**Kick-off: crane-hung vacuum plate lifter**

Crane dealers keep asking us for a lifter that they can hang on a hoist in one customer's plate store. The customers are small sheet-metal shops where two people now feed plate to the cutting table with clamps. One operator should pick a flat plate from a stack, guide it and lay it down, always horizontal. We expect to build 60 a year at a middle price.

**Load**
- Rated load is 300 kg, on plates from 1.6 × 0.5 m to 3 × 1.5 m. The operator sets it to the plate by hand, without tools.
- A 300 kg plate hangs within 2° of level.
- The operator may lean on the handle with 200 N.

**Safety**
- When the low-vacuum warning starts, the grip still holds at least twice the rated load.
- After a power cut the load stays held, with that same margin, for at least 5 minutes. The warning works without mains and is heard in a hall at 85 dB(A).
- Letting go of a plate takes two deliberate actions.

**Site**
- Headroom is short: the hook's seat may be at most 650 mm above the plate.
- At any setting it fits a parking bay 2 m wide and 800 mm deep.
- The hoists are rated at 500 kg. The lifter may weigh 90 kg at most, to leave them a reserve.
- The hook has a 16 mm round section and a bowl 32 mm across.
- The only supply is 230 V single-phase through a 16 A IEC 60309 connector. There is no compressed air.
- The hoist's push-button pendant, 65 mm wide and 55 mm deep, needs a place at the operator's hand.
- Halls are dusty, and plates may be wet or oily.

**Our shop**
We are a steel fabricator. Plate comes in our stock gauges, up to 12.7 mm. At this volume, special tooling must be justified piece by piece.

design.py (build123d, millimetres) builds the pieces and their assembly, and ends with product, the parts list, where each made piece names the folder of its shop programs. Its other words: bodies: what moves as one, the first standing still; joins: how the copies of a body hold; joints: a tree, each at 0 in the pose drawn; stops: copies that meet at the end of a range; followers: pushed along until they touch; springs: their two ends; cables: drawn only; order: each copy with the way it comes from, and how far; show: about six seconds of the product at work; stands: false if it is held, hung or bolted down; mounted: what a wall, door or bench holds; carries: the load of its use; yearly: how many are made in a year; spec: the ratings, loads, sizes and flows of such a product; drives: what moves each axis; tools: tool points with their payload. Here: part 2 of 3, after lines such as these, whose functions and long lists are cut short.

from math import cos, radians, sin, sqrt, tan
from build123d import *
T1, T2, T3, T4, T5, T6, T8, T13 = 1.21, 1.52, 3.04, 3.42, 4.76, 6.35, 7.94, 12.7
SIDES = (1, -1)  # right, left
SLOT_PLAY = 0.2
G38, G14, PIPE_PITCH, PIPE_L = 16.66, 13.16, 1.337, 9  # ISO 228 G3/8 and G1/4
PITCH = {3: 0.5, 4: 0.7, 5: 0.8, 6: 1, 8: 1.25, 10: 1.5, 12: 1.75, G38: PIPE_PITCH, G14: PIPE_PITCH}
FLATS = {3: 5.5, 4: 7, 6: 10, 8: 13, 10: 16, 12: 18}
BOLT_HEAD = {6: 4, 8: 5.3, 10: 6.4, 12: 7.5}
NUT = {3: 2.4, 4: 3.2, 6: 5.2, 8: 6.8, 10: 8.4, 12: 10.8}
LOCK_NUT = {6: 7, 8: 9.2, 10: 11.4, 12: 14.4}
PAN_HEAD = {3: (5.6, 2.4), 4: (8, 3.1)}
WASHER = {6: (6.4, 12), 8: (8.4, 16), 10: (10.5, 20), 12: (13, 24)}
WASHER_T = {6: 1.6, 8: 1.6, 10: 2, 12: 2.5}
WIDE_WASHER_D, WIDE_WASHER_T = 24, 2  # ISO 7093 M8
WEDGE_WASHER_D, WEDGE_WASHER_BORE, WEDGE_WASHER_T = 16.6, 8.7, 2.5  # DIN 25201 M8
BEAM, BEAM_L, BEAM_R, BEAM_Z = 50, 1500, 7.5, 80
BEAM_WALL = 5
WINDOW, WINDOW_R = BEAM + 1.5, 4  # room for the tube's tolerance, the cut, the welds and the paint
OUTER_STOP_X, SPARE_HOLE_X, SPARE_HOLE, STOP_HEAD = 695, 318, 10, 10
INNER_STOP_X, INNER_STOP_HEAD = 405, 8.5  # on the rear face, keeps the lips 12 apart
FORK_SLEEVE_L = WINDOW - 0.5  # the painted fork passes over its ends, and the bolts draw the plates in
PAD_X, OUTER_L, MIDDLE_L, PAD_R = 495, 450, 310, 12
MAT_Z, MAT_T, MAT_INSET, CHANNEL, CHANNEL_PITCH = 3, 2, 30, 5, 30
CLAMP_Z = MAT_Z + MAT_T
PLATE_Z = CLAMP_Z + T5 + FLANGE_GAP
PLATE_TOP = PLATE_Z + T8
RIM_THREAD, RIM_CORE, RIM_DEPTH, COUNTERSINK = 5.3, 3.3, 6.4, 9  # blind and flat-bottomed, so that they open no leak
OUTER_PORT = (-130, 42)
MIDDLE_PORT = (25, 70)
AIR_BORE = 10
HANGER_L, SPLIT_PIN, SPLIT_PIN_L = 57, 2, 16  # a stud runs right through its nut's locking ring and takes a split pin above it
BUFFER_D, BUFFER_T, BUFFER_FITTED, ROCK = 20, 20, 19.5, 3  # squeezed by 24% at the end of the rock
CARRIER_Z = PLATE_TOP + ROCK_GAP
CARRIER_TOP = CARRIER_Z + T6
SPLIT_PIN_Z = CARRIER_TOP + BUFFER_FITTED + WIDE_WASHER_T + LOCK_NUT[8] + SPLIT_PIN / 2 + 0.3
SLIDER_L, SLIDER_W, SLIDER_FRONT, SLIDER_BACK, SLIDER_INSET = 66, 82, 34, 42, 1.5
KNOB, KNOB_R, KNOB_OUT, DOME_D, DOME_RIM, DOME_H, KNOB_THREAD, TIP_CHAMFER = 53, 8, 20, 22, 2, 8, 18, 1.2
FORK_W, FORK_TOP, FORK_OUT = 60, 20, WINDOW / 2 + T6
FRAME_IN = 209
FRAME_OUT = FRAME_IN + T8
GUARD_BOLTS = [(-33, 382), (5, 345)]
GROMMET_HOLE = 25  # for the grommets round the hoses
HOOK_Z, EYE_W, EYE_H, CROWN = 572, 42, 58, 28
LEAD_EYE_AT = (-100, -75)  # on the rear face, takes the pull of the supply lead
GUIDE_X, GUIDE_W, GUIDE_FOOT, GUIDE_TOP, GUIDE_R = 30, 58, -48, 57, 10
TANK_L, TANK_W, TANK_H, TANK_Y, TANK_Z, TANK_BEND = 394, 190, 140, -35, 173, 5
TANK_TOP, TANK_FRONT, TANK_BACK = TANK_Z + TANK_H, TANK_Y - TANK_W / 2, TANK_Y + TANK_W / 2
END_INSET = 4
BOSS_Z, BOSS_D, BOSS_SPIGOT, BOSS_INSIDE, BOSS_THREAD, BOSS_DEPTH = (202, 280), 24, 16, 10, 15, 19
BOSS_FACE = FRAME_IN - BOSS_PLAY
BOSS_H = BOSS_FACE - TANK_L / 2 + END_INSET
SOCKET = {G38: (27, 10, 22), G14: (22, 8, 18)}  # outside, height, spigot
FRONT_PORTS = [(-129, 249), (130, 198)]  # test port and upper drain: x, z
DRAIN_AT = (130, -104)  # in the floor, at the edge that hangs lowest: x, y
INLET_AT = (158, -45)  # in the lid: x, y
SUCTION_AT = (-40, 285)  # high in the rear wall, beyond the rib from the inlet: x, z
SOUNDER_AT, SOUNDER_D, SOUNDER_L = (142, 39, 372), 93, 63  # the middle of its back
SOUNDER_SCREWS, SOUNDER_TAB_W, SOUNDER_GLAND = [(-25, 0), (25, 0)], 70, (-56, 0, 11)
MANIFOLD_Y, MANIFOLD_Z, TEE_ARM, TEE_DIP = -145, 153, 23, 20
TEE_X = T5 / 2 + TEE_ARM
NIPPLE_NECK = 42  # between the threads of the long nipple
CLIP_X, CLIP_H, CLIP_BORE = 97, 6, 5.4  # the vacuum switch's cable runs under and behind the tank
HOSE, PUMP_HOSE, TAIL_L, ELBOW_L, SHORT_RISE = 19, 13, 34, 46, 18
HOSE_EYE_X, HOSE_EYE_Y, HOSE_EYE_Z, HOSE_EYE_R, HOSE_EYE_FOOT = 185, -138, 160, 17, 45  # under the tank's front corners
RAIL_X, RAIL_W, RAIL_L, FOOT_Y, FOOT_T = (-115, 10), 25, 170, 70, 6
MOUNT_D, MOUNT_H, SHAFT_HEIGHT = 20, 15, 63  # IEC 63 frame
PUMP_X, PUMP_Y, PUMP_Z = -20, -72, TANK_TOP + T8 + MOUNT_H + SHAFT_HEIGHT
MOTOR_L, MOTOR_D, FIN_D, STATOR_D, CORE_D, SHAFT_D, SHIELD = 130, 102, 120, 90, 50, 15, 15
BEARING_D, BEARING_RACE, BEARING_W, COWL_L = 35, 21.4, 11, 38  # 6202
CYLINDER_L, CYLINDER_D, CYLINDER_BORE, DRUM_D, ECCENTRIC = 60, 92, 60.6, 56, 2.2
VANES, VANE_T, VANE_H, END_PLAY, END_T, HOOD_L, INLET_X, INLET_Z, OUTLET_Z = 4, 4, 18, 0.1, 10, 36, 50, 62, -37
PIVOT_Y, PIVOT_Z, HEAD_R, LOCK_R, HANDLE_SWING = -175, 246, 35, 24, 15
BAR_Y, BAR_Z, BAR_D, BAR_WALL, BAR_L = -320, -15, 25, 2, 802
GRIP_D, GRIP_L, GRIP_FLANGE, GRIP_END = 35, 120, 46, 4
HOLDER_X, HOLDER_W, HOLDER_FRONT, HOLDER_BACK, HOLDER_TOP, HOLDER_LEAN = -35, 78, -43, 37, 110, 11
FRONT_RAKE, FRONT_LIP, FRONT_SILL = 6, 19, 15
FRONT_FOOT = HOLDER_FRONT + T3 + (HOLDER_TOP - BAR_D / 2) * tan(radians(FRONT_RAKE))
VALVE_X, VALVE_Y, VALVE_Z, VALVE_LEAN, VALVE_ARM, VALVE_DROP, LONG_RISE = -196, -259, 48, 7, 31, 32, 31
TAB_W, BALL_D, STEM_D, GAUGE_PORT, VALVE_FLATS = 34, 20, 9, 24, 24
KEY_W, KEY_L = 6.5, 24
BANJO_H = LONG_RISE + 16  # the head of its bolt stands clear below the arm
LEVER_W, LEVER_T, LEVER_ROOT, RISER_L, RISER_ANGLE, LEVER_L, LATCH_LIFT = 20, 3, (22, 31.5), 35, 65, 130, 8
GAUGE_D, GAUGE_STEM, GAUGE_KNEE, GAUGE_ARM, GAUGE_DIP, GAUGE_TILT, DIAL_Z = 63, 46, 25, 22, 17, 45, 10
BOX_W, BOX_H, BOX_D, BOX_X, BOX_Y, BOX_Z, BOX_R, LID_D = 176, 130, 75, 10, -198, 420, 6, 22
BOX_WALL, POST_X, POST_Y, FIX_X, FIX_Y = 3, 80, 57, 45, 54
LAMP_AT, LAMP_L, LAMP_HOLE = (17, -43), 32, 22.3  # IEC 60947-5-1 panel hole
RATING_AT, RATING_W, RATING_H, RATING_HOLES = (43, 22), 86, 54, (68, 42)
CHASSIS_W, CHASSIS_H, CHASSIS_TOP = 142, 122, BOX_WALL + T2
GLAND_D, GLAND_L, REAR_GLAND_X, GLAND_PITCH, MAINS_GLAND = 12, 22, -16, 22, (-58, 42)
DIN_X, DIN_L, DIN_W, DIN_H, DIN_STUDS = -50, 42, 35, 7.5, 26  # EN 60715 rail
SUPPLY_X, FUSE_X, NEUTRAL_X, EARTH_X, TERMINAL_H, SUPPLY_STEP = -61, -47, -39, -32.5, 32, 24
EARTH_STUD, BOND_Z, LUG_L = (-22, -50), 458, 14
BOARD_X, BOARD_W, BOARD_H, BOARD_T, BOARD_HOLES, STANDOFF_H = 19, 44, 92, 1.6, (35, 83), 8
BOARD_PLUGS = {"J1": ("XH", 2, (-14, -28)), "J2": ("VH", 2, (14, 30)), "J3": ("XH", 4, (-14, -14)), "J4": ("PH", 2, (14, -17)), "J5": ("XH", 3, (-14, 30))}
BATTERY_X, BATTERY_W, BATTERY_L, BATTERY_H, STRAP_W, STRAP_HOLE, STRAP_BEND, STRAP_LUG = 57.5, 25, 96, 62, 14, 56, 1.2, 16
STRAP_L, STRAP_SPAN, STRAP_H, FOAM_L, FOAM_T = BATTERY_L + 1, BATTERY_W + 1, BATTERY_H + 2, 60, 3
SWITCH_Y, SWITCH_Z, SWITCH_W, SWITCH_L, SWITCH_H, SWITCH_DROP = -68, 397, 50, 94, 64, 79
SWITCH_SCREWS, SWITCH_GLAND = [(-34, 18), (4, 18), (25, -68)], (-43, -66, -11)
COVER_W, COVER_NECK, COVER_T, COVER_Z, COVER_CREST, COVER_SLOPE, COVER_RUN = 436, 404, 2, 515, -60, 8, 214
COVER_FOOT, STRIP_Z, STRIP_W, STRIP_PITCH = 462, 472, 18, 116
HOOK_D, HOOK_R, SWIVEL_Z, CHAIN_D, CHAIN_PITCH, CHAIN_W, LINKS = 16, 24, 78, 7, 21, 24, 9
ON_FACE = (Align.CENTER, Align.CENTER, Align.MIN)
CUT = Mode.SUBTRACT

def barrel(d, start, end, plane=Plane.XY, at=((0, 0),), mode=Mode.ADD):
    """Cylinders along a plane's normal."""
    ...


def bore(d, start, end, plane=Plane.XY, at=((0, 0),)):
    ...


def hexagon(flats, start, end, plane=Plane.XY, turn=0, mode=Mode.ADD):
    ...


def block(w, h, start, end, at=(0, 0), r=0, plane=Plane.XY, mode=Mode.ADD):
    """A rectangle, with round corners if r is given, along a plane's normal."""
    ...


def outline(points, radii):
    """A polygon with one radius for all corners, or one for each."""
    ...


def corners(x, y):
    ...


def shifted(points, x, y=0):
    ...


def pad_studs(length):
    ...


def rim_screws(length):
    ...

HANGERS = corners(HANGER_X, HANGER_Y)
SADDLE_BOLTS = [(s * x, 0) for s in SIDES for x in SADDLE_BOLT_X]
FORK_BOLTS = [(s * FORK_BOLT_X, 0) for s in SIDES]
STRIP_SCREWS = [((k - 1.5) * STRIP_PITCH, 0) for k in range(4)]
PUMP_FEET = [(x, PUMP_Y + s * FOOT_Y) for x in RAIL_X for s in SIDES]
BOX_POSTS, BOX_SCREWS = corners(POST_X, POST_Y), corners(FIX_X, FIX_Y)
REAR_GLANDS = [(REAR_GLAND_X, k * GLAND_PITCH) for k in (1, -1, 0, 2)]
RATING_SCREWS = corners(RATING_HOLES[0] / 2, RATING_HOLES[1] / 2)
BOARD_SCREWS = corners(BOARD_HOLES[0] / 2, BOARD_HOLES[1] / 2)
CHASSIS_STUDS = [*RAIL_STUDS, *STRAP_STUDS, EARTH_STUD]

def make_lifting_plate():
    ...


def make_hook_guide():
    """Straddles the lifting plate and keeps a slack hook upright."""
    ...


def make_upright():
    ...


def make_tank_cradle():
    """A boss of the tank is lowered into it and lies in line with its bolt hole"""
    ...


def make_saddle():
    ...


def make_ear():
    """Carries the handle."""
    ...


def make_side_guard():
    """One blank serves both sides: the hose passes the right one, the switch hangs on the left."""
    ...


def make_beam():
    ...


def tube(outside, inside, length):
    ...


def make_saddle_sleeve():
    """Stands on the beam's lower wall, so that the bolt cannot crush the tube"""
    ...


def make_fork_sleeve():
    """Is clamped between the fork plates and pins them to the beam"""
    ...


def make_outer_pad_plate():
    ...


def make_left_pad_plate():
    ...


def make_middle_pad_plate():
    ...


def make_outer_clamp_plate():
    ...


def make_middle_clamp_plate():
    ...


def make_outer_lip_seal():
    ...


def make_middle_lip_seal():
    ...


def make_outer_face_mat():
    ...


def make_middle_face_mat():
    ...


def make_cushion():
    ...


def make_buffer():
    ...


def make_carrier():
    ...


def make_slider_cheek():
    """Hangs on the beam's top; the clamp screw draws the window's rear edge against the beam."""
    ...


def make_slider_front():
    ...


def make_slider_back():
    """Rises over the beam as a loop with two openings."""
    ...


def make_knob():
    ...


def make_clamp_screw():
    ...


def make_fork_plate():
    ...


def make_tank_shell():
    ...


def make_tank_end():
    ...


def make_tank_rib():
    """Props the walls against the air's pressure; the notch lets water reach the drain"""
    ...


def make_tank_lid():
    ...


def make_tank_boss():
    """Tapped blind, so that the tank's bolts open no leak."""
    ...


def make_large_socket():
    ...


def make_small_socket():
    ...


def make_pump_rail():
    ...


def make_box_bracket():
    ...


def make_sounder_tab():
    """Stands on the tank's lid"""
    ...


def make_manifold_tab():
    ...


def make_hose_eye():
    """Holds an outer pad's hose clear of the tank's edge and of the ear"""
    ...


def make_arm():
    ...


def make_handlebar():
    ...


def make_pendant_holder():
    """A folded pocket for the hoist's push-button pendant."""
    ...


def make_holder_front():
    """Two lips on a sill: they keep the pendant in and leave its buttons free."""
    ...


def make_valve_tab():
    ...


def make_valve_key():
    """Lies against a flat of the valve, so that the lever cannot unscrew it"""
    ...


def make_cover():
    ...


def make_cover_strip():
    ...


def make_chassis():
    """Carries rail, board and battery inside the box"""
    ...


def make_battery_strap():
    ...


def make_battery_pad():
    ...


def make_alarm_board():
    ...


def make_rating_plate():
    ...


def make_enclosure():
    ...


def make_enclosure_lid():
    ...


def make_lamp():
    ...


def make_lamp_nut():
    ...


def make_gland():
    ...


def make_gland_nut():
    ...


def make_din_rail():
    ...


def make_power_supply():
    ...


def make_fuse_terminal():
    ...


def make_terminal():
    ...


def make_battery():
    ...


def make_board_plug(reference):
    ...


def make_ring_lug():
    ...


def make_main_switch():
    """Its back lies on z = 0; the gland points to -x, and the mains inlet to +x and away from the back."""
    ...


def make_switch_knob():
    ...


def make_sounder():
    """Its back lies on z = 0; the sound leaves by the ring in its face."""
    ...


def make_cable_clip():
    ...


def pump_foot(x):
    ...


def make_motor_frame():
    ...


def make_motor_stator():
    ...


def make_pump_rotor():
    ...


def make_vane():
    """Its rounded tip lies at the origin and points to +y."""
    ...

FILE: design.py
def vane_reach(angle):
    """How far from the shaft's axis a vane's tip stands when it touches the bore."""
    a, r = radians(angle), (CYLINDER_BORE - VANE_T) / 2
    return sqrt(r ** 2 - (ECCENTRIC * sin(a)) ** 2) - ECCENTRIC * cos(a) + VANE_T / 2 - 0.02


def bearing_ring(outside, inside):
    """Balls and seals are part of the outer ring"""
    with BuildPart() as p:
        barrel(outside, 0, BEARING_W)
        bore(inside, 0, BEARING_W)
    return p.part


def make_bearing_outer_ring():
    return bearing_ring(BEARING_D, BEARING_RACE + 0.6)


def make_bearing_inner_ring():
    return bearing_ring(BEARING_RACE, SHAFT_D)


def make_fan():
    with BuildPart() as p:
        with BuildSketch(Plane.YZ.offset(-MOTOR_L - 26)):
            Circle(13)
            with PolarLocations(28, 8):
                Rectangle(36, 2)
        extrude(amount=18)
        barrel(92, -MOTOR_L - 8, -MOTOR_L - 6, Plane.YZ)
        bore(SHAFT_D, -MOTOR_L - 26, -MOTOR_L, Plane.YZ)
    return p.part


def make_fan_cowl():
    end = -MOTOR_L - COWL_L
    with BuildPart() as p:
        barrel(FIN_D, end, SHIELD - MOTOR_L, Plane.YZ)
        fillet(p.edges().group_by(Axis.X)[0], 3)
        bore(FIN_D - 3, end + 1.5, SHIELD - MOTOR_L, Plane.YZ)
        with BuildSketch(Plane.YZ.offset(end)):
            with PolarLocations(34, 18):
                SlotOverall(34, 4)
        extrude(amount=2, mode=CUT)
    return p.part


def make_pump_cylinder():
    middle = [(CYLINDER_L / 2, 0)]
    with BuildPart() as p:
        barrel(CYLINDER_D, 0, CYLINDER_L, Plane.YZ)
        for x in range(4, CYLINDER_L, 12):
            barrel(CYLINDER_D + 6, x, x + 4, Plane.YZ)
        block(26, 40, 12, INLET_X, (0, INLET_Z - 7), 8, Plane.YZ)
        pump_foot(RAIL_X[1])
        bore(CYLINDER_BORE, 0, CYLINDER_L, Plane.YZ, [(-ECCENTRIC, 0)])
        bore(G38, INLET_X - 12, INLET_X, Plane.YZ, [(0, INLET_Z)])
        bore(AIR_BORE, 22, INLET_X, Plane.YZ, [(0, INLET_Z)])
        bore(8, OUTLET_Z, INLET_Z, at=middle)
        bore(6, CYLINDER_L / 2, CYLINDER_L, Plane.YZ, [(0, OUTLET_Z - 1)])
    return p.part


def make_end_shield():
    with BuildPart() as p:
        barrel(CYLINDER_D, CYLINDER_L, CYLINDER_L + END_T, Plane.YZ)
        barrel(8, CYLINDER_L + END_T, CYLINDER_L + END_T + 4, Plane.YZ, corners(20, 33))
        bore(6, CYLINDER_L, CYLINDER_L + END_T, Plane.YZ, [(0, OUTLET_Z - 1)])
    return p.part


def make_exhaust_cartridge():
    with BuildPart() as p:
        barrel(50, 0, HOOD_L - 4, Plane.YZ)
        bore(30, 0, HOOD_L - 4, Plane.YZ)
    return p.part


def make_exhaust_hood():
    with BuildPart() as p:
        barrel(CYLINDER_D, 0, HOOD_L, Plane.YZ)
        fillet(p.edges().group_by(Axis.X)[-1], 6)
        bore(CYLINDER_D - 6, 0, HOOD_L - 4, Plane.YZ)
        barrel(26, HOOD_L - 12, HOOD_L, Plane.YZ)
        bore(G38, 0, HOOD_L, Plane.YZ)
    return p.part


def make_pump_mount():
    with BuildPart() as p:
        barrel(MOUNT_D, 0, MOUNT_H)
        barrel(6, -7, 0)
        bore(6, MOUNT_H - 8, MOUNT_H)
    return p.part


# Air fittings: a male thread points to -z from its shoulder

def hose_end(hose, end, plane):
    """The end of a hose on its barb, with the worm-drive clip that is tightened last; one solid with its fitting"""
    worm = Plane(plane.location * Pos(0, hose / 2 + 3.5, end - 12.5) * Rot(0, 90, 0))
    barrel(hose, end - 25, end, plane)
    barrel(hose + 2, end - 17, end - 8, plane)
    barrel(8, -8, 8, worm)
    hexagon(7, 8, 12, worm)


def spout(hose, rise):
    """The side outlet of an elbow."""
    outlet = Plane((0, 0, rise), x_dir=(0, -1, 0), z_dir=(1, 0, 0))
    barrel(hose - 4, 0, ELBOW_L - 20, outlet)
    hose_end(hose, ELBOW_L, outlet)
    bore(min(AIR_BORE, hose - 6), 0, ELBOW_L, outlet)


def make_hose_tail(hose=HOSE):
    with BuildPart() as p:
        barrel(G38, -PIPE_L, 0)
        hexagon(19, 0, 7)
        barrel(hose - 2, 7, 10)
        hose_end(hose, TAIL_L, Plane.XY)
        bore(min(AIR_BORE, hose - 6), -PIPE_L, TAIL_L)
    return p.part


def make_hose_elbow(hose):
    with BuildPart() as p:
        barrel(G38, -PIPE_L, 0)
        hexagon(22, 0, 8, turn=30)
        barrel(22, 8, SHORT_RISE + 11)
        fillet(p.edges().group_by(Axis.Z)[-1], 3)
        spout(hose, SHORT_RISE)
        bore(AIR_BORE + 1, -PIPE_L, SHORT_RISE + 6)
    return p.part


def make_valve_elbow():
    """A banjo: it stays put while its hollow bolt is turned from below; the bolt's two O-rings are left out"""
    with BuildPart() as p:
        barrel(25, 0, BANJO_H)
        chamfer(p.edges().filter_by(GeomType.CIRCLE), 1)
        spout(HOSE, LONG_RISE)
        bore(G38, 0, BANJO_H)
        bore(21, LONG_RISE - 6, LONG_RISE + 6)
    return p.part


def make_banjo_bolt():
    with BuildPart() as p:
        with Locations((0, 0, BANJO_H)):
            add(crowned_hexagon(22, 7))
        barrel(G38, -PIPE_L - T5, BANJO_H)
        bore(AIR_BORE + 1, -PIPE_L - T5, LONG_RISE + 6)
        bore(AIR_BORE, -G38, G38, Plane.YZ, [(0, LONG_RISE)])
    return p.part


def make_tee(branch=G38):
    with BuildPart() as p:
        barrel(22, -TEE_ARM, TEE_ARM, Plane.YZ)
        barrel(21, 0, TEE_ARM)
        for mouth, thread in ((Plane.YZ, G38), (Plane.ZY, G38), (Plane.XY, branch)):
            barrel(25, TEE_ARM - 5, TEE_ARM, mouth)
            bore(thread, TEE_ARM - 11, TEE_ARM, mouth)
        bore(13, -TEE_ARM, TEE_ARM, Plane.YZ)
        bore(round(branch) - 5, 0, TEE_ARM)
    return p.part


def make_nipple(neck):
    with BuildPart() as p:
        barrel(G38, -PIPE_L - neck / 2, PIPE_L + neck / 2)
        bore(AIR_BORE + 1, -PIPE_L - neck / 2, PIPE_L + neck / 2)
    return p.part


def make_plug():
    with BuildPart() as p:
        barrel(G14, -PIPE_L, 0)
        barrel(17, 0, 1.5)
        hexagon(14, 1.5, 6)
    return p.part


def make_silencer():
    with BuildPart() as p:
        barrel(19, 0, 30)
        fillet(p.edges().group_by(Axis.Z)[-1], 2)
        barrel(G38, -PIPE_L, 0)
        bore(AIR_BORE, -PIPE_L, 27)
        bore(2.5, 27, 30, at=[(0, 0), *corners(2.5, 2.5)])
    return p.part


CHECK_L = 40


def make_check_valve():
    with BuildPart() as p:
        barrel(G38, -PIPE_L, 0)
        hexagon(22, 0, CHECK_L)
        bore(G38, CHECK_L - 11, CHECK_L)
        bore(AIR_BORE, -PIPE_L, CHECK_L)
    return p.part


FILTER_D, FILTER_ARM, FILTER_DROP, FILTER_BOWL = 50, 30, 14, 70
BOWL_THREAD, ELEMENT_THREAD, FILTER_THREAD_L = 45, 12, 8


def make_filter_head():
    """Stands upright about z: air enters at -y, goes down into the bowl, through the element, and leaves at +x"""
    with BuildPart() as p:
        barrel(FILTER_D, -FILTER_DROP - FILTER_THREAD_L, 16)
        fillet(p.edges().group_by(Axis.Z)[-1], 3)
        bore(BOWL_THREAD, -FILTER_DROP - FILTER_THREAD_L, -FILTER_DROP)
        for port in (Plane.XZ, Plane.YZ):
            barrel(24, 0, FILTER_ARM, port)
        barrel(G38, FILTER_ARM, FILTER_ARM + PIPE_L, Plane.XZ)
        bore(AIR_BORE, 12, FILTER_ARM + PIPE_L, Plane.XZ)
        bore(8, -FILTER_DROP, 0, at=[(0, -17)])
        bore(ELEMENT_THREAD, -FILTER_DROP, 7)
        bore(AIR_BORE, 0, FILTER_ARM, Plane.YZ)
        bore(G38, FILTER_ARM - 11, FILTER_ARM, Plane.YZ)
    return p.part


def make_filter_element():
    with BuildPart() as p:
        barrel(25, 0, FILTER_BOWL - 20)
        barrel(ELEMENT_THREAD, -FILTER_THREAD_L, 0)
        bore(AIR_BORE - 1, -FILTER_THREAD_L, FILTER_BOWL - 24)
    return p.part


def make_filter_bowl():
    with BuildPart() as p:
        barrel(BOWL_THREAD, 0, FILTER_BOWL)
        fillet(p.edges().group_by(Axis.Z)[-1], 5)
        hexagon(12, FILTER_BOWL, FILTER_BOWL + 8)  # drain screw
        bore(BOWL_THREAD - 5, 0, FILTER_BOWL - 4)
    return p.part


SENSOR_H, SENSOR_GLAND = 60, (22, 0, 48)


def make_vacuum_switch():
    """Its cable leaves the plug sideways"""
    with BuildPart() as p:
        barrel(G14, -PIPE_L, 0)
        hexagon(17, 0, 6)
        block(32, 32, 6, 36, r=2)
        block(30, 16, 36, SENSOR_H, r=2)
        barrel(13, 0, SENSOR_GLAND[0], Plane.YZ, [SENSOR_GLAND[1:]])
        barrel(6, 36, 38, at=corners(12, 12))
        bore(4, -PIPE_L, 12)
    return p.part


def make_valve_body():
    """Ports: pads below, tank at +x, vent at -x, gauge at +y."""
    down, rear = Plane.YX, Plane.ZX
    with BuildPart() as p:
        block(36, 34, -18, 18, r=6)
        barrel(18, 18, 24)
        barrel(52, 24, 27)
        barrel(5, 27, 33, at=[(LEVER_W / 2 + 2.5, 12), (-12, -LEVER_W / 2 - 2.5)])  # quarter-turn stops
        block(9, 10, 24, 27, (0, 23), mode=CUT)  # latch notches
        block(10, 9, 24, 27, (-23, 0), mode=CUT)
        for mouth, reach in ((Plane.YZ, VALVE_ARM), (Plane.ZY, VALVE_ARM), (down, VALVE_DROP)):
            hexagon(VALVE_FLATS, 17, reach, mouth)
            bore(G38, reach - 11, reach, mouth)
            bore(AIR_BORE, 6, reach, mouth)
        barrel(20, 16, GAUGE_PORT, rear)
        bore(G14, GAUGE_PORT - 10, GAUGE_PORT, rear)
        bore(4, 6, GAUGE_PORT, rear)
        Sphere(BALL_D / 2 + 0.05, rotation=(0, 0, -90), mode=CUT)
        bore(STEM_D + 0.1, 0, 27)
    return p.part


def make_valve_lever():
    """Ball, stem and lever. The ball joins the pads to the tank or to the vent, and always to the gauge."""
    root = Vector(LEVER_ROOT)
    knee = root + Vector(RISER_L, 0).rotate(Axis.Z, RISER_ANGLE)
    mitre = Vector(0, LEVER_T / 2 / cos(radians(RISER_ANGLE / 2))).rotate(Axis.Z, RISER_ANGLE / 2)
    line = [Vector(0, root.Y), root, knee, Vector(LEVER_L - LEVER_W / 2, knee.Y)]
    section = [(v.X, v.Y) for v in [v - mitre for v in line] + [v + mitre for v in line[::-1]]]
    with BuildPart() as p:
        Sphere(BALL_D / 2, rotation=(0, 0, -90))
        bore(AIR_BORE, -BALL_D, 5.5)
        bore(AIR_BORE - 0.5, 0, BALL_D, Plane.YZ)
        bore(AIR_BORE - 1, 0, BALL_D, Plane.ZX)
        barrel(STEM_D, 7, 41)
        hexagon(13, root.Y + LEVER_T / 2, 39)
        barrel(LEVER_W, root.Y - LEVER_T / 2, root.Y + LEVER_T / 2)
        barrel(16, 27, root.Y)
        with BuildSketch(Plane.YZ):
            add(outline(section, [0, 5, 2, 0, 0, 5, 2, 0]))
        extrude(amount=LEVER_W / 2, both=True)
        block(LEVER_W, 2 * LEVER_W, knee.Y - LEVER_T / 2, knee.Y + LEVER_T / 2, (0, LEVER_L - LEVER_W), 8)
    return p.part


def make_valve_latch():
    """A sleeve on the lever's riser, which runs along y; its tongue drops into a notch."""
    with BuildPart() as p:
        block(LEVER_W + 4, 18, -3.5, 3.5, (0, 15))
        block(8, 14, -3.5, -1.7, (0, 0))
        block(LEVER_W + 0.4, 18, -1.7, 1.7, (0, 15), mode=CUT)
    return p.part


def make_gauge_elbow():
    with BuildPart() as p:
        barrel(G14, -PIPE_L, 0)
        block(18, 18, 0, GAUGE_KNEE + 10, r=4)
        barrel(17, 0, GAUGE_ARM, Plane.YZ, [(0, GAUGE_KNEE)])
        bore(G14, GAUGE_ARM - 10, GAUGE_ARM, Plane.YZ, [(0, GAUGE_KNEE)])
        bore(6, -PIPE_L, GAUGE_KNEE + 3)
        bore(5, 0, GAUGE_ARM, Plane.YZ, [(0, GAUGE_KNEE)])
    return p.part


def make_gauge_case():
    with BuildPart() as p:
        barrel(GAUGE_D - 2, -10, DIAL_Z)
        barrel(GAUGE_D, DIAL_Z, DIAL_Z + 6)
        block(14, 14, -GAUGE_STEM, -28, plane=Plane.YZ)
        barrel(G14, -GAUGE_STEM - PIPE_L, -GAUGE_STEM, Plane.YZ)
        bore(GAUGE_D - 6, DIAL_Z, DIAL_Z + 6)
        bore(GAUGE_D - 9, -8, DIAL_Z)
        bore(3, -GAUGE_STEM - PIPE_L, -34, Plane.YZ)
    return p.part


def make_gauge_dial():
    with BuildPart() as p:
        barrel(GAUGE_D - 6, 0, 1)
        barrel(2, 1, 3)
        with BuildSketch(Plane.XY.offset(0.6)):
            with PolarLocations(23, 11, -45, 270, endpoint=True):
                Rectangle(6, 1)
        extrude(amount=0.4, mode=CUT)
    return p.part


def make_gauge_pointer():
    with BuildPart() as p:
        barrel(5, 0, 2)
        with BuildSketch(Plane.XY.offset(1)):
            add(outline([(-8, -1.5), (23, -0.4), (23, 0.4), (-8, 1.5)], 0))
        extrude(amount=0.6)
        bore(2, 0, 2)
    return p.part


def make_gauge_window():
    with BuildPart() as p:
        barrel(GAUGE_D - 6, 0, 1.5)
    return p.part


# Other bought pieces

def make_grip():
    with BuildPart() as p:
        barrel(GRIP_D, 0, GRIP_L)
        fillet(p.edges().group_by(Axis.Z)[-1], 4)
        with BuildSketch(Plane.XY.offset(12)):
            with PolarLocations(GRIP_D / 2 + 0.4, 12, 15):
                Circle(1.2)
        extrude(amount=GRIP_L - 22, mode=CUT)
        barrel(GRIP_FLANGE, 0, 5)
        bore(BAR_D - 0.4, 0, GRIP_L - GRIP_END)
    return p.part


def make_grommet(hose):
    with BuildPart() as p:
        barrel(GROMMET_HOLE, 0, T3)
        barrel(GROMMET_HOLE + 5, -2.5, 0)
        barrel(GROMMET_HOLE + 5, T3, T3 + 2.5)
        bore(hose + 1, -2.5, T3 + 2.5)
    return p.part


BOWL_Z = sqrt((HOOK_R - HOOK_D / 2) ** 2 - (T13 / 2) ** 2)  # the eye's two edges lie in the hook's bowl


def make_hook():
    """The crane's hook, without its safety catch"""
    with BuildPart() as p:
        with BuildLine(Plane.YZ) as way:
            Line((0, SWIVEL_Z), (0, SWIVEL_Z - 4))
            Spline((0, SWIVEL_Z - 4), (HOOK_R, BOWL_Z), tangents=[(0, -1), (0, -1)])
            ThreePointArc((HOOK_R, BOWL_Z), (0, BOWL_Z - HOOK_R), (-HOOK_R, BOWL_Z))
        with BuildSketch(Plane.XY.offset(SWIVEL_Z)):
            Circle(HOOK_D / 2)
        sweep(path=way.wire())
        with Locations((0, -HOOK_R, BOWL_Z)):
            Cone(HOOK_D / 2, 4, 12, align=ON_FACE)
        barrel(10, SWIVEL_Z, SWIVEL_Z + 7)
        barrel(16, SWIVEL_Z + 7, SWIVEL_Z + 12)
    return p.part


def make_chain():
    """The hook's swivel head with its clevis, and the lowest links, taut and as one solid"""
    pin = 28
    with BuildPart() as link:
        with BuildSketch(Plane.XZ, mode=Mode.PRIVATE) as centre_line:
            SlotOverall(CHAIN_PITCH + CHAIN_D, CHAIN_W - CHAIN_D, rotation=90)
        with BuildSketch():
            with Locations(((CHAIN_W - CHAIN_D) / 2, 0)):
                Circle(CHAIN_D / 2 + 0.15)
        sweep(path=centre_line.sketch.wire())
    with BuildPart() as p:
        barrel(26, 0.1, pin + 9)
        fillet(p.edges().filter_by(GeomType.CIRCLE), 4)
        block(9, 30, 16, pin + 9, mode=CUT)
        barrel(8, -8, 8, Plane.YZ, [(0, pin)])
        bore(10.1, 0, 7)
        bore(16.4, 7, 12.2)
        for k in range(LINKS):
            with Locations(Pos(0, 0, pin - 4 + (k + 0.5) * CHAIN_PITCH) * Rot(0, 0, 90 * (k + 1))):
                add(link.part)
    return p.part


def shank(d, length):
    with BuildPart() as p:
        barrel(d, -length, 0)
        chamfer(p.edges().group_by(Axis.Z)[0], min(0.6, 0.12 * d))
    return p.part


def crowned_hexagon(flats, height):
    with BuildPart() as p:
        barrel(flats * 1.16, 0, height)
        chamfer(p.edges().filter_by(GeomType.CIRCLE), flats * 0.07)
        hexagon(flats, 0, height, mode=Mode.INTERSECT)
    return p.part


def make_bolt(d, length):
    with BuildPart() as p:
        add(crowned_hexagon(FLATS[d], BOLT_HEAD[d]))
        add(shank(d, length))
    return p.part


def make_cap_screw(d, length):
    with BuildPart() as p:
        barrel(1.5 * d + 1, 0, d)
        chamfer(p.edges().group_by(Axis.Z)[-1], d / 12)
        hexagon(d - 1, 0.45 * d, d, mode=CUT)
        add(shank(d, length))
    return p.part


def make_pan_screw(d, length):
    head, height = PAN_HEAD[d]
    with BuildPart() as p:
        barrel(head, 0, height)
        fillet(p.edges().group_by(Axis.Z)[-1], height * 0.55)
        block(d, d / 5, height / 2, height, mode=CUT)
        block(d / 5, d, height / 2, height, mode=CUT)
        add(shank(d, length))
    return p.part


def make_countersunk_screw(d, length):
    sink = (COUNTERSINK - d) / 2
    with BuildPart() as p:
        add(shank(d, length))
        with Locations((0, 0, -sink)):
            Cone(d / 2, COUNTERSINK / 2, sink, align=ON_FACE)
        hexagon(2.5, -1.8, 0, mode=CUT)
    return p.part


def make_eye_bolt():
    with BuildPart() as p:
        with Locations(Pos(0, 0, 18.5) * Rot(90, 0, 0)):
            Torus(14, 4)
        barrel(20, 0, 6)
        add(shank(8, 13))
    return p.part


def make_nut(d):
    with BuildPart() as p:
        add(crowned_hexagon(FLATS[d], NUT[d]))
        bore(d, 0, NUT[d])
    return p.part


def make_lock_nut(d):
    with BuildPart() as p:
        add(crowned_hexagon(FLATS[d], NUT[d]))
        with Locations((0, 0, NUT[d])):
            Cone(FLATS[d] * 0.47, FLATS[d] * 0.4, LOCK_NUT[d] - NUT[d], align=ON_FACE)
        bore(d, 0, LOCK_NUT[d])
    return p.part


def make_washer(d):
    with BuildPart() as p:
        barrel(WASHER[d][1], 0, WASHER_T[d])
        bore(WASHER[d][0], 0, WASHER_T[d])
    return p.part


def make_hanger_washer():
    return tube(WIDE_WASHER_D, WASHER[8][0], WIDE_WASHER_T)


def make_hanger_stud():
    with BuildPart() as p:
        add(shank(8, HANGER_L))
        bore(SPLIT_PIN, -8, 8, Plane.YZ, [(0, SPLIT_PIN_Z - PLATE_Z - HANGER_L)])
    return p.part


def make_split_pin():
    """Its legs are still straight; they are bent apart once it is in"""
    with BuildPart() as p:
        barrel(SPLIT_PIN, -SPLIT_PIN_L, 0.6)
        barrel(3.6, -0.4 * SPLIT_PIN, 0.4 * SPLIT_PIN, Plane.YZ, [(0, 1.8)])
        bore(1.2, -SPLIT_PIN, SPLIT_PIN, Plane.YZ, [(0, 1.8)])
    return p.part


def make_guard_locking_washer():
    """A glued pair with wedge ramps between them, which a bolt must climb to turn loose; one solid"""
    return tube(WEDGE_WASHER_D, WEDGE_WASHER_BORE, WEDGE_WASHER_T)


def make_stud(d, length):
    with BuildPart() as p:
        barrel(d, 0, length)
        chamfer(p.edges().group_by(Axis.Z)[-1], d / 10)
    return p.part


def make_standoff():
    with BuildPart() as p:
        barrel(4.2, 0, STANDOFF_H)
        bore(3, 0, STANDOFF_H)
    return p.part


# Places

X, Y, Z = Vector(1, 0, 0), Vector(0, 1, 0), Vector(0, 0, 1)
FLIP, FORWARD, REARWARD = Rot(180, 0, 0), Rot(90, 0, 0), Rot(-90, 0, 0)
ON_EDGE = Plane.YZ.location


def outward(side):
    return Rot(0, 90 * side, 0)


def pair(inner, thickness, y=0, z=BEAM_Z, x=0):
    """Two plates on edge, right and left, with their inner faces so far from the middle."""
    return [Pos(x + inner, y, z) * ON_EDGE, Pos(x - inner - thickness, y, z) * ON_EDGE]


def spots(points, z, base=Pos(), turn=Rot()):
    return [base * Pos(x, y, z) * turn for x, y in points]


def copies(piece, places):
    return [place * piece for place in places]


def handle_bolts(x, rise=0, way=1):
    """On both ears, x from the middle; way is 1 for outward."""
    return [HANDLE * Pos(s * x, 0, rise) * outward(s * way) for s in SIDES]


PADS = [(PAD_X, OUTER_L), (-PAD_X, OUTER_L), (0, MIDDLE_L)]
PAD_CENTRES = [(x, 0) for x, _ in PADS]
ALL_STUDS = [spot for x, length in PADS for spot in shifted(pad_studs(length), x)]
ALL_RIM_SCREWS = [spot for x, length in PADS for spot in shifted(rim_screws(length), x)]
ALL_HANGERS = [spot for x, _ in PADS for spot in shifted(HANGERS, x)]
PAD_PORTS = [(s * (PAD_X + OUTER_PORT[0]), OUTER_PORT[1]) for s in SIDES] + [MIDDLE_PORT]
PAD_TAILS = spots(PAD_PORTS, PLATE_TOP + SOCKET[G38][1])
GUARD_SEATS = [Pos(s * (FRAME_OUT + T3), y, BEAM_Z + z) * outward(s) for s in SIDES for y, z in GUARD_BOLTS]
BEAM_FACE = Pos(0, 0, BEAM_Z) * FORWARD
KNOBS = spots(PAD_CENTRES[:2], BEAM / 2, BEAM_FACE)
TANK = Pos(0, TANK_Y, TANK_Z)
BOSSES = [Pos(s * (BOSS_FACE - BOSS_H), 0, z) * outward(s) for s in SIDES for z in BOSS_Z]
CRADLES = [place for z in BOSS_Z for place in pair(FRAME_IN - T8, T8, z=z)]
DRAIN_SOCKET = Pos(*DRAIN_AT, TANK_Z) * FLIP
INLET_SOCKET = Pos(*INLET_AT, TANK_TOP)
SUCTION_SOCKET = Pos(SUCTION_AT[0], TANK_BACK, SUCTION_AT[1]) * REARWARD
PLUGS = spots(FRONT_PORTS, SOCKET[G14][1] - TANK_FRONT, FORWARD)
MANIFOLD = Pos(0, MANIFOLD_Y, MANIFOLD_Z)
TEES = [MANIFOLD * Pos(TEE_X, 0, 0) * REARWARD, MANIFOLD * Pos(-TEE_X, 0, 0) * Rot(90 + TEE_DIP, 0, 0)]
END_TAILS = [MANIFOLD * Pos(s * (TEE_X + TEE_ARM), 0, 0) * outward(s) for s in SIDES]
HOSE_EYES = pair(HOSE_EYE_X - T3 / 2, T3, HOSE_EYE_Y, HOSE_EYE_Z)
LONG_NIPPLE = TEES[0] * Pos(0, 0, TEE_ARM + NIPPLE_NECK / 2)
SENSOR_TEE = Pos(TEE_X, MANIFOLD_Y + 2 * TEE_ARM + NIPPLE_NECK, MANIFOLD_Z) * ON_EDGE
BRANCH_TAILS = [SENSOR_TEE * Pos(TEE_ARM, 0, 0) * outward(1) * Rot(0, 0, 180), TEES[1] * Pos(0, 0, TEE_ARM) * Rot(0, 0, 180)]
SENSOR = SENSOR_TEE * Pos(0, 0, TEE_ARM)
CLIPS = [Pos(CLIP_X, 25, TANK_Z) * FLIP, *[Pos(CLIP_X, TANK_BACK, TANK_Z + z) * REARWARD for z in (45, 100)]]
INLET = INLET_SOCKET * Pos(0, 0, SOCKET[G38][1]) * Rot(0, 0, -90)
FILTER = Pos(SUCTION_AT[0], TANK_BACK + SOCKET[G38][1] + FILTER_ARM, SUCTION_AT[1])
BOWL = FILTER * Pos(0, 0, -FILTER_DROP) * FLIP
CHECK = FILTER * Pos(FILTER_ARM, 0, 0) * outward(1)
SUCTION = CHECK * Pos(0, 0, CHECK_L)
SOUNDER = Pos(SOUNDER_AT) * FORWARD
PUMP = Pos(PUMP_X, PUMP_Y, PUMP_Z)
BEARINGS = [PUMP * Pos(x, 0, 0) * outward(1) for x in (-SHIELD, SHIELD - MOTOR_L - BEARING_W)]
VANE_ANGLES = [k * 360 / VANES for k in range(VANES)]
HOOD = PUMP * Pos(CYLINDER_L + END_T, 0, 0)
PUMP_TAIL = PUMP * Pos(INLET_X, 0, INLET_Z) * ON_EDGE
BOX = Pos(BOX_X, BOX_Y, BOX_Z) * FORWARD
GLANDS = [*spots(REAR_GLANDS, 0, BOX, FLIP), BOX * Pos(MAINS_GLAND[0], -BOX_H / 2, MAINS_GLAND[1]) * FORWARD]
LUGS = [BOX * Pos(*EARTH_STUD, CHASSIS_TOP), Pos(BOX_X - FIX_X, BOX_Y + T5, BOND_Z) * REARWARD]
RAIL_TOP, BOARD_TOP = CHASSIS_TOP + DIN_H, BOX_WALL + STANDOFF_H + BOARD_T
PLUG_SEATS = {reference: BOX * Pos(BOARD_X + x, y, BOARD_TOP) for reference, (_, _, (x, y)) in BOARD_PLUGS.items()}
SWITCH = Pos(-FRAME_OUT - T3, SWITCH_Y, SWITCH_Z) * ON_EDGE
SWITCH_KNOB = SWITCH * Pos(-SWITCH_L / 2, 0, -SWITCH_W / 2 - 3) * outward(-1) * Rot(0, 0, 90)
HANDLE = Pos(0, PIVOT_Y, PIVOT_Z)
BAR = HANDLE * Pos(0, BAR_Y, BAR_Z)
HOLDER = BAR * Pos(HOLDER_X, 0, 0) * Rot(HOLDER_LEAN, 0, 0)
VALVE = HANDLE * Pos(VALVE_X, VALVE_Y, VALVE_Z) * Rot(-VALVE_LEAN, 0, 0)
LATCH = VALVE * Pos(0, *LEVER_ROOT) * Rot(RISER_ANGLE, 0, 0)
VALVE_TAIL = VALVE * Pos(VALVE_ARM, 0, 0) * outward(1) * Rot(0, 0, 180)
VALVE_VENT = VALVE * Pos(-VALVE_ARM, 0, 0) * outward(-1)
VALVE_ELBOW = VALVE * Pos(0, 0, -VALVE_DROP - T5) * FLIP
GAUGE_ELBOW = VALVE * Pos(0, GAUGE_PORT, 0) * Rot(0, GAUGE_DIP, 0) * REARWARD
GAUGE = GAUGE_ELBOW * Pos(GAUGE_ARM + GAUGE_STEM, 0, GAUGE_KNEE) * Rot(90 + GAUGE_TILT, 0, 0)
STRIP = Pos(0, 0, STRIP_Z) * FORWARD
SADDLE_TOP = BEAM_Z + BEAM / 2 + T8

if __name__ == "__main__":
    assembly = Compound(children=[
        Pos(0, 0, HOOK_Z + SWIVEL_Z) * make_chain(),  # Chain-1
        Pos(0, 0, HOOK_Z) * make_hook(),  # Hook-1
        Pos(0, T13 / 2, HOOK_Z) * FORWARD * make_lifting_plate(),  # Lifting plate-1
        *copies(make_hook_guide(), pair(GUIDE_X - T5 / 2, T5, z=HOOK_Z)),  # Hook guide
        *copies(make_upright(), pair(FRAME_IN, T8)),  # Upright
        *copies(make_tank_cradle(), CRADLES),  # Tank cradle
        Pos(LEAD_EYE_AT[0], T13 / 2, HOOK_Z + LEAD_EYE_AT[1]) * REARWARD * Rot(0, 0, 90) * make_eye_bolt(),  # Eye bolt-1
        *copies(make_saddle(), [Rot(0, 0, a) * Pos(FRAME_IN, 0, BEAM_Z + BEAM / 2) for a in (0, 180)]),  # Saddle
        *copies(make_ear(), pair(FRAME_OUT, T6)),  # Ear
        *copies(make_side_guard(), pair(FRAME_OUT, T3)),  # Side guard
        *copies(make_guard_locking_washer(), GUARD_SEATS),  # Guard locking washer
        *copies(make_bolt(8, 16), [place * Pos(0, 0, WEDGE_WASHER_T) for place in GUARD_SEATS]),  # Guard bolt
        Pos(FRAME_OUT, PUMP_Y, PUMP_Z + INLET_Z) * ON_EDGE * make_grommet(PUMP_HOSE),  # Grommet-1
        Pos(0, 0, BEAM_Z) * make_beam(),  # Beam-1
        *copies(make_saddle_sleeve(), spots(SADDLE_BOLTS, BEAM_Z - BEAM / 2 + BEAM_WALL)),  # Saddle sleeve
        *copies(make_bolt(12, 80), spots(SADDLE_BOLTS, SADDLE_TOP + WASHER_T[12])),  # Saddle bolt
        *copies(make_washer(12), spots(SADDLE_BOLTS, SADDLE_TOP) + spots(SADDLE_BOLTS, BEAM_Z - BEAM / 2, turn=FLIP)),  # Saddle washer
        *copies(make_lock_nut(12), spots(SADDLE_BOLTS, BEAM_Z - BEAM / 2 - WASHER_T[12], turn=FLIP)),  # Saddle nut
        *copies(make_cap_screw(6, 60), spots([(s * OUTER_STOP_X, 0) for s in SIDES], BEAM / 2, BEAM_FACE)),  # Stop screw
        *copies(make_lock_nut(6), spots([(s * OUTER_STOP_X, 0) for s in SIDES], -BEAM / 2, BEAM_FACE, FLIP * Rot(0, 0, 30))),  # Stop nut
        *copies(make_cap_screw(5, 8), spots([(s * INNER_STOP_X, 0) for s in SIDES], -BEAM / 2, BEAM_FACE, FLIP)),  # Inner stop screw

        Pos(PAD_X, 0, PLATE_Z) * make_outer_pad_plate(),  # Outer pad plate-1
        Pos(-PAD_X, 0, PLATE_Z) * make_left_pad_plate(),  # Left pad plate-1
        *copies(make_outer_clamp_plate(), spots(PAD_CENTRES[:2], CLAMP_Z)),  # Outer clamp plate
        *copies(make_outer_face_mat(), [Pos(PAD_X, 0, MAT_Z), Pos(-PAD_X, 0, CLAMP_Z) * Rot(0, 180, 0)]),  # Outer face mat
        *copies(make_outer_lip_seal(), spots(PAD_CENTRES[:2], 0)),  # Outer lip seal
        Pos(0, 0, PLATE_Z) * make_middle_pad_plate(),  # Middle pad plate-1
        Pos(0, 0, CLAMP_Z) * make_middle_clamp_plate(),  # Middle clamp plate-1
        Pos(0, 0, MAT_Z) * make_middle_face_mat(),  # Middle face mat-1
        Pos(0, 0, 0) * make_middle_lip_seal(),  # Middle lip seal-1
        *copies(make_stud(6, 30), spots(ALL_STUDS, CLAMP_Z)),  # Seal stud

        *copies(make_washer(6), spots(ALL_STUDS, PLATE_TOP)),  # Stud washer
        *copies(make_lock_nut(6), spots(ALL_STUDS, PLATE_TOP + WASHER_T[6])),  # Stud nut
        *copies(make_countersunk_screw(4, 12), spots(ALL_RIM_SCREWS, CLAMP_Z, turn=FLIP)),  # Rim screw
        *copies(make_large_socket(), spots(PAD_PORTS, PLATE_TOP)),  # Pad socket
        *copies(make_hose_tail(), [*PAD_TAILS, *END_TAILS, *BRANCH_TAILS, VALVE_TAIL]),  # Hose tail
        *copies(make_hanger_stud(), spots(ALL_HANGERS, PLATE_Z + HANGER_L)),  # Hanger stud
        *copies(make_cushion(), spots(PAD_CENTRES, PLATE_TOP)),  # Cushion
        *copies(make_buffer(), spots(ALL_HANGERS, CARRIER_TOP + BUFFER_FITTED - BUFFER_T)),  # Buffer
        *copies(make_hanger_washer(), spots(ALL_HANGERS, CARRIER_TOP + BUFFER_FITTED)),  # Hanger washer
        *copies(make_lock_nut(8), spots(ALL_HANGERS, CARRIER_TOP + BUFFER_FITTED + WIDE_WASHER_T)),  # Hanger nut
        *copies(make_split_pin(), spots(shifted(ALL_HANGERS, 4), SPLIT_PIN_Z, turn=outward(1))),  # Split pin
        *copies(make_carrier(), spots(PAD_CENTRES, CARRIER_Z)),  # Carrier
        *copies(make_slider_cheek(), [place for s in SIDES for place in pair(SLIDER_L / 2 - T6, T6, x=s * PAD_X)[::s]]),  # Slider cheek
        *copies(make_slider_front(), spots(PAD_CENTRES[:2], SLIDER_W / 2 - SLIDER_INSET - T13, BEAM_FACE)),  # Slider front
        *copies(make_slider_back(), spots(PAD_CENTRES[:2], SLIDER_INSET - SLIDER_W / 2, BEAM_FACE)),  # Slider back
        *copies(make_clamp_screw(), KNOBS),  # Clamp screw
        *copies(make_knob(), [place * Pos(0, 0, KNOB_OUT) for place in KNOBS]),  # Knob
        *copies(make_fork_plate(), [BEAM_FACE * Pos(0, 0, z) for z in (WINDOW / 2, -FORK_OUT)]),  # Fork plate
        *copies(make_fork_sleeve(), spots(FORK_BOLTS, -FORK_SLEEVE_L / 2, BEAM_FACE)),  # Fork sleeve
        *copies(make_washer(8), spots(FORK_BOLTS, FORK_OUT, BEAM_FACE) + spots(FORK_BOLTS, -FORK_OUT, BEAM_FACE, FLIP)),  # Fork washer
        *copies(make_bolt(8, 80), spots(FORK_BOLTS, FORK_OUT + WASHER_T[8], BEAM_FACE)),  # Fork bolt
        *copies(make_lock_nut(8), spots(FORK_BOLTS, -FORK_OUT - WASHER_T[8], BEAM_FACE, FLIP)),  # Fork nut

        TANK * make_tank_shell(),  # Tank shell-1
        TANK * Pos(-T5 / 2, 0, 0) * ON_EDGE * make_tank_rib(),  # Tank rib-1
        *copies(make_tank_end(), pair(TANK_L / 2 - END_INSET - T5, T5, TANK_Y, TANK_Z)),  # Tank end
        TANK * Pos(0, 0, TANK_H - T5) * make_tank_lid(),  # Tank lid-1
        *copies(make_tank_boss(), BOSSES),  # Tank boss
        *copies(make_washer(8), [Pos(s * FRAME_OUT, 0, z) * outward(s) for s in SIDES for z in BOSS_Z]),  # Tank washer
        *copies(make_bolt(8, 20), [Pos(s * (FRAME_OUT + WASHER_T[8]), 0, z) * outward(s) for s in SIDES for z in BOSS_Z]),  # Tank bolt
        *copies(make_large_socket(), [INLET_SOCKET, SUCTION_SOCKET]),  # Tank socket
        *copies(make_small_socket(), [*spots(FRONT_PORTS, -TANK_FRONT, FORWARD), DRAIN_SOCKET]),  # Small socket
        PLUGS[0] * make_plug(),  # Plug-1
        *copies(make_plug(), [PLUGS[1], DRAIN_SOCKET * Pos(0, 0, SOCKET[G14][1])]),  # Drain plug
        *copies(make_pump_rail(), [Pos(x, PUMP_Y, TANK_TOP) for x in RAIL_X]),  # Pump rail
        *copies(make_box_bracket(), [Pos(BOX_X + s * FIX_X, BOX_Y, TANK_TOP) for s in SIDES]),  # Box bracket
        MANIFOLD * Pos(-T5 / 2, 0, 0) * ON_EDGE * make_manifold_tab(),  # Manifold tab-1
        *copies(make_hose_eye(), HOSE_EYES),  # Hose eye
        *copies(make_grommet(HOSE), HOSE_EYES),  # Eye grommet
        MANIFOLD * ON_EDGE * make_nipple(T5),  # Nipple-1
        *copies(make_tee(), TEES),  # Tee
        LONG_NIPPLE * make_nipple(NIPPLE_NECK),  # Long nipple-1
        SENSOR_TEE * make_tee(G14),  # Reducing tee-1
        SENSOR * make_vacuum_switch(),  # Vacuum switch-1
        *copies(make_cable_clip(), CLIPS),  # Cable clip
        INLET * make_hose_elbow(HOSE),  # Inlet elbow-1
        FILTER * make_filter_head(),  # Filter head-1
        BOWL * make_filter_element(),  # Filter element-1
        BOWL * make_filter_bowl(),  # Filter bowl-1
        CHECK * make_check_valve(),  # Check valve-1
        SUCTION * make_hose_elbow(PUMP_HOSE),  # Suction elbow-1
        SOUNDER * Pos(0, 0, -T3) * make_sounder_tab(),  # Sounder tab-1
        SOUNDER * make_sounder(),  # Sounder-1
        *copies(make_pan_screw(4, 12), spots(SOUNDER_SCREWS, -T3, SOUNDER, FLIP)),  # Sounder screw

        *copies(make_pump_mount(), spots(PUMP_FEET, TANK_TOP + T8)),  # Pump mount
        *copies(make_bolt(6, 12), spots(PUMP_FEET, PUMP_Z - SHAFT_HEIGHT + FOOT_T)),  # Foot screw
        PUMP * make_motor_frame(),  # Motor frame-1
        PUMP * make_motor_stator(),  # Motor stator-1
        PUMP * make_pump_rotor(),  # Pump rotor-1
        *copies(make_bearing_outer_ring(), BEARINGS),  # Bearing outer ring
        *copies(make_bearing_inner_ring(), BEARINGS),  # Bearing inner ring
        *copies(make_vane(), [PUMP * Rot(a, 0, 0) * Pos(0, vane_reach(a), 0) for a in VANE_ANGLES]),  # Vane
        PUMP * make_fan(),  # Fan-1
        PUMP * make_fan_cowl(),  # Fan cowl-1
        PUMP * make_pump_cylinder(),  # Pump cylinder-1
        PUMP * make_end_shield(),  # End shield-1
        HOOD * make_exhaust_cartridge(),  # Exhaust cartridge-1
        HOOD * make_exhaust_hood(),  # Exhaust hood-1
        HOOD * Pos(HOOD_L, 0, 0) * outward(1) * make_silencer(),  # Exhaust silencer-1
        PUMP_TAIL * make_hose_tail(PUMP_HOSE),  # Small hose tail-1

        BOX * make_enclosure(),  # Enclosure-1
        BOX * Pos(0, 0, BOX_D) * make_enclosure_lid(),  # Enclosure lid-1
        *copies(make_pan_screw(4, 25), spots(BOX_POSTS, BOX_D - 6, BOX)),  # Lid screw
        *copies(make_pan_screw(4, 10), spots(BOX_SCREWS, CHASSIS_TOP, BOX)),  # Box screw
        BOX * Pos(*LAMP_AT, BOX_D) * make_lamp(),  # Lamp-1
        BOX * Pos(*LAMP_AT, BOX_D - BOX_WALL) * FLIP * make_lamp_nut(),  # Lamp nut-1
        BOX * Pos(*RATING_AT, BOX_D) * make_rating_plate(),  # Rating plate-1
        *copies(make_pan_screw(3, 8), spots(shifted(RATING_SCREWS, *RATING_AT), BOX_D + T2, BOX)),  # Plate screw
        *copies(make_nut(3), spots(shifted(RATING_SCREWS, *RATING_AT), BOX_D - BOX_WALL, BOX, FLIP)),  # Plate nut
        *copies(make_gland(), GLANDS),  # Gland
        *copies(make_gland_nut(), [place * Pos(0, 0, -BOX_WALL) * FLIP for place in GLANDS]),  # Gland nut
        BOX * Pos(0, 0, BOX_WALL) * make_chassis(),  # Chassis-1
        *copies(make_stud(4, 8), spots(CHASSIS_STUDS, BOX_WALL, BOX)),  # Chassis stud
        *copies(make_nut(4), [BOX * Pos(*at, CHASSIS_TOP + t) for at, t in zip(CHASSIS_STUDS, (1, 1, T1, T1, 0.8))]),  # Chassis nut
        *copies(make_ring_lug(), LUGS),  # Earth lug
        LUGS[1] * Pos(0, 0, 0.8) * make_pan_screw(4, 5),  # Earth screw-1
        BOX * Pos(DIN_X, 0, CHASSIS_TOP) * make_din_rail(),  # DIN rail-1
        BOX * Pos(SUPPLY_X, 0, RAIL_TOP) * make_power_supply(),  # Power supply-1
        BOX * Pos(FUSE_X, 0, RAIL_TOP) * make_fuse_terminal(),  # Fuse terminal-1
        BOX * Pos(NEUTRAL_X, 0, RAIL_TOP) * make_terminal(),  # Neutral terminal-1
        BOX * Pos(EARTH_X, 0, RAIL_TOP) * make_terminal(),  # Earth terminal-1
        BOX * Pos(BATTERY_X, 0, CHASSIS_TOP) * make_battery(),  # Battery-1
        BOX * Pos(BATTERY_X, 0, CHASSIS_TOP) * make_battery_strap(),  # Battery strap-1
        BOX * Pos(BATTERY_X, 0, CHASSIS_TOP + STRAP_H - FOAM_T) * make_battery_pad(),  # Battery pad-1
        *copies(make_standoff(), spots(shifted(BOARD_SCREWS, BOARD_X), BOX_WALL, BOX)),  # Standoff
        BOX * Pos(BOARD_X, 0, BOX_WALL + STANDOFF_H) * make_alarm_board(),  # Alarm board-1
        *copies(make_pan_screw(3, 8), spots(shifted(BOARD_SCREWS, BOARD_X), BOARD_TOP, BOX)),  # Board screw
        PLUG_SEATS["J1"] * make_board_plug("J1"),  # Board plug-1
        PLUG_SEATS["J2"] * make_board_plug("J2"),  # Large board plug-1
        PLUG_SEATS["J3"] * make_board_plug("J3"),  # Four-pole board plug-1
        PLUG_SEATS["J4"] * make_board_plug("J4"),  # Small board plug-1
        PLUG_SEATS["J5"] * make_board_plug("J5"),  # Three-pole board plug-1
        SWITCH * make_main_switch(),  # Main switch-1
        SWITCH_KNOB * make_switch_knob(),  # Switch knob-1
        *copies(make_pan_screw(4, 12), spots(SWITCH_SCREWS, T3, SWITCH)),  # Switch screw

        *copies(make_arm(), pair(FRAME_OUT - T6, T6, PIVOT_Y, PIVOT_Z)),  # Arm
        *copies(make_bolt(10, 30), handle_bolts(FRAME_OUT - T6, way=-1)),  # Pivot bolt
        *copies(make_washer(10), handle_bolts(FRAME_OUT + T6)),  # Pivot washer
        *copies(make_lock_nut(10), handle_bolts(FRAME_OUT + T6 + WASHER_T[10])),  # Pivot nut
        *copies(make_bolt(8, 25), handle_bolts(FRAME_OUT - T6, LOCK_R, -1)),  # Lock bolt
        *copies(make_washer(8), handle_bolts(FRAME_OUT + T6, LOCK_R)),  # Lock washer
        *copies(make_lock_nut(8), handle_bolts(FRAME_OUT + T6 + WASHER_T[8], LOCK_R)),  # Lock nut
        BAR * make_handlebar(),  # Handlebar-1
        *copies(make_grip(), [BAR * outward(s) * Pos(0, 0, BAR_L / 2 + GRIP_END - GRIP_L) for s in SIDES]),  # Grip
        HOLDER * make_pendant_holder(),  # Pendant holder-1
        HOLDER * Pos(0, FRONT_FOOT, BAR_D / 2) * Rot(90 + FRONT_RAKE, 0, 0) * make_holder_front(),  # Holder front-1
        VALVE * Pos(0, 0, -VALVE_DROP - T5) * make_valve_tab(),  # Valve tab-1
        VALVE * Pos(-(VALVE_FLATS + KEY_W) / 2 - SLOT_PLAY, 0, -VALVE_DROP) * make_valve_key(),  # Valve key-1
        VALVE * make_valve_body(),  # Valve body-1
        VALVE * make_valve_lever(),  # Valve lever-1
        LATCH * make_valve_latch(),  # Valve latch-1
        VALVE_VENT * make_silencer(),  # Silencer-1
        VALVE_ELBOW * make_valve_elbow(),  # Valve elbow-1
        VALVE_ELBOW * make_banjo_bolt(),  # Banjo bolt-1
        GAUGE_ELBOW * make_gauge_elbow(),  # Gauge elbow-1
        GAUGE * make_gauge_case(),  # Gauge case-1
        GAUGE * Pos(0, 0, DIAL_Z) * make_gauge_dial(),  # Gauge dial-1
        GAUGE * Pos(0, 0, DIAL_Z + 1) * Rot(0, 0, -45) * make_gauge_pointer(),  # Gauge pointer-1
        GAUGE * Pos(0, 0, DIAL_Z + 4) * make_gauge_window(),  # Gauge window-1

        Pos(0, 0, 0) * make_cover(),  # Cover-1
        STRIP * Pos(0, 0, T13 / 2 + COVER_T) * make_cover_strip(),  # Cover strip-1
        *copies(make_cap_screw(5, 20), spots(STRIP_SCREWS, -T13 / 2, STRIP, FLIP)),  # Strip screw
    ])


# The product

BLUE, PAD_BLUE, YELLOW, TEAL = "#1b4672 paint", "#0f4f9c paint", "#d08a12 paint", "#16323c paint"
STEEL, STRONG_STEEL, ZINC = "mild steel S235", "structural steel S355", "zinc steel"


def named(piece, first, last=None):
    """Copies 1 to first, or first to last."""
    return [f"{piece}-{k}" for k in (range(first, last + 1) if last else range(1, first + 1))]


def made(finish, *names, material=STEEL, **more):
    return {name: {"folder": name.lower().replace(" ", "_"), "material": material, "finish": finish, **more} for name in names}


def bought(name, finish, material, grams, *threads):
    return {"bought": name, "finish": finish, "material": material, "grams": grams, **({"threads": list(threads)} if threads else {})}


def male(d, length=PIPE_L, start=(0, 0, 0), way=-Z, pitch=None):
    return {"male": True, "d": d, "pitch": pitch or PITCH[d], "from": start, "to": Vector(start) + way * length}


def female(d, length, start, way, pitch=None):
    return {**male(d, length, start, way, pitch), "male": False}


def put(names, way=None, travel=40):
    names = [names] if isinstance(names, str) else names
    return {"put": names} if way is None else {"put": names, "from": way, "travel": travel}


def group(name, *steps):
    return {"group": name, "steps": list(steps)}


def from_both_sides(piece, count, travel=40, way=1):
    """The first half of the copies goes in from the right, the rest from the left."""
    return [put(named(piece, count // 2), X * way, travel), put(named(piece, count // 2 + 1, count), -X * way, travel)]


def along(place, way=Z):
    return (place * Pos(way)).position - place.position


def point(place, x=0, y=0, z=0):
    return (place * Pos(x, y, z)).position


def put_in(steps):
    return [name for step in steps for name in (put_in(step["steps"]) if "group" in step else step["put"]) if name[0] != "@"]


PUMP_UNIT = "dry vane vacuum pump 6 m3/h, 85 kPa, with capacitor motor 230 V 250 W 2800 rpm and thermal cut-out"
VALVE_UNIT = "three-way ball valve G3/8 with gauge port, PTFE seats and latching lever"
GAUGE_UNIT = "vacuum gauge 63 mm G1/4, -1 to 0 bar"
BANJO_UNIT = "banjo hose elbow G3/8 x 13 with hollow bolt and worm-drive clip"
SWITCH_UNIT = "enclosed motor-protection switch 230 V 2.5 A, two poles, with gland and angled IEC 60309 mains inlet"
BOX_UNIT = "polycarbonate enclosure 176 x 130 x 75 with brass inserts, drilled to order"
LAMP_UNIT = "pilot lamp 22 mm, green LED, 12 to 24 V, 0.3 W"
HOOK_UNIT = "crane chain 7 x 21 with swivel hook, grade 80, 1.5 t"
PLUG_NAMES = {"J1": "Board plug", "J2": "Large board plug", "J3": "Four-pole board plug", "J4": "Small board plug", "J5": "Three-pole board plug"}
PLUG_COPIES = [f"{name}-1" for name in PLUG_NAMES.values()]
BRASS, ALLOY, STAINLESS, NICKEL = "brass CW617N", "aluminium A380", "stainless steel 316", "nickel"

pieces = {
    **made(BLUE, "Lifting plate", "Upright", "Ear", "Arm", material=STRONG_STEEL),
    **made(BLUE, "Hook guide", "Tank cradle", "Saddle", "Side guard", "Carrier", "Slider cheek", "Slider back", "Fork plate", "Handlebar", "Pendant holder", "Holder front", "Valve tab", "Valve key"),
    **made(BLUE, "Slider front", threads=[female(10, T13, (0, 0, 0), Z)]),
    **made(PAD_BLUE, "Outer pad plate", "Left pad plate", "Middle pad plate"),
    **made(PAD_BLUE, "Pad socket", folder="large_socket"),
    **made(YELLOW, "Tank socket", folder="large_socket"),
    **made(YELLOW, "Tank shell", "Tank end", "Tank lid", "Tank boss", "Small socket", "Pump rail", "Box bracket", "Manifold tab", "Hose eye", "Sounder tab", "Knob"),
    **made(YELLOW, "Clamp screw", threads=[male(10, KNOB_THREAD, way=Z)]),
    **made(ZINC, "Beam", material=STRONG_STEEL),
    **made("steel", "Tank rib"),
    **made(ZINC, "Saddle sleeve", "Fork sleeve", "Outer clamp plate", "Middle clamp plate", "Cover strip"),
    **made(ZINC, "Chassis", "Battery strap", material="galvanised steel DX51D"),
    **made("#6b4a38 rubber", "Outer lip seal", "Middle lip seal", material="rubber NBR"),
    **made("black rubber", "Outer face mat", "Middle face mat", material="rubber NBR"),
    **made("black rubber", "Buffer", material="rubber NR"),  # 70 Shore A
    **made("black rubber", "Cushion", "Battery pad", material="foam"),
    **made("#77757a rubber", "Cover", material="rubber EPDM"),
    **made("#d9bc1e paint", "Rating plate", material="aluminium 5052-H32"),
    **made("green", "Alarm board", material="FR4"),
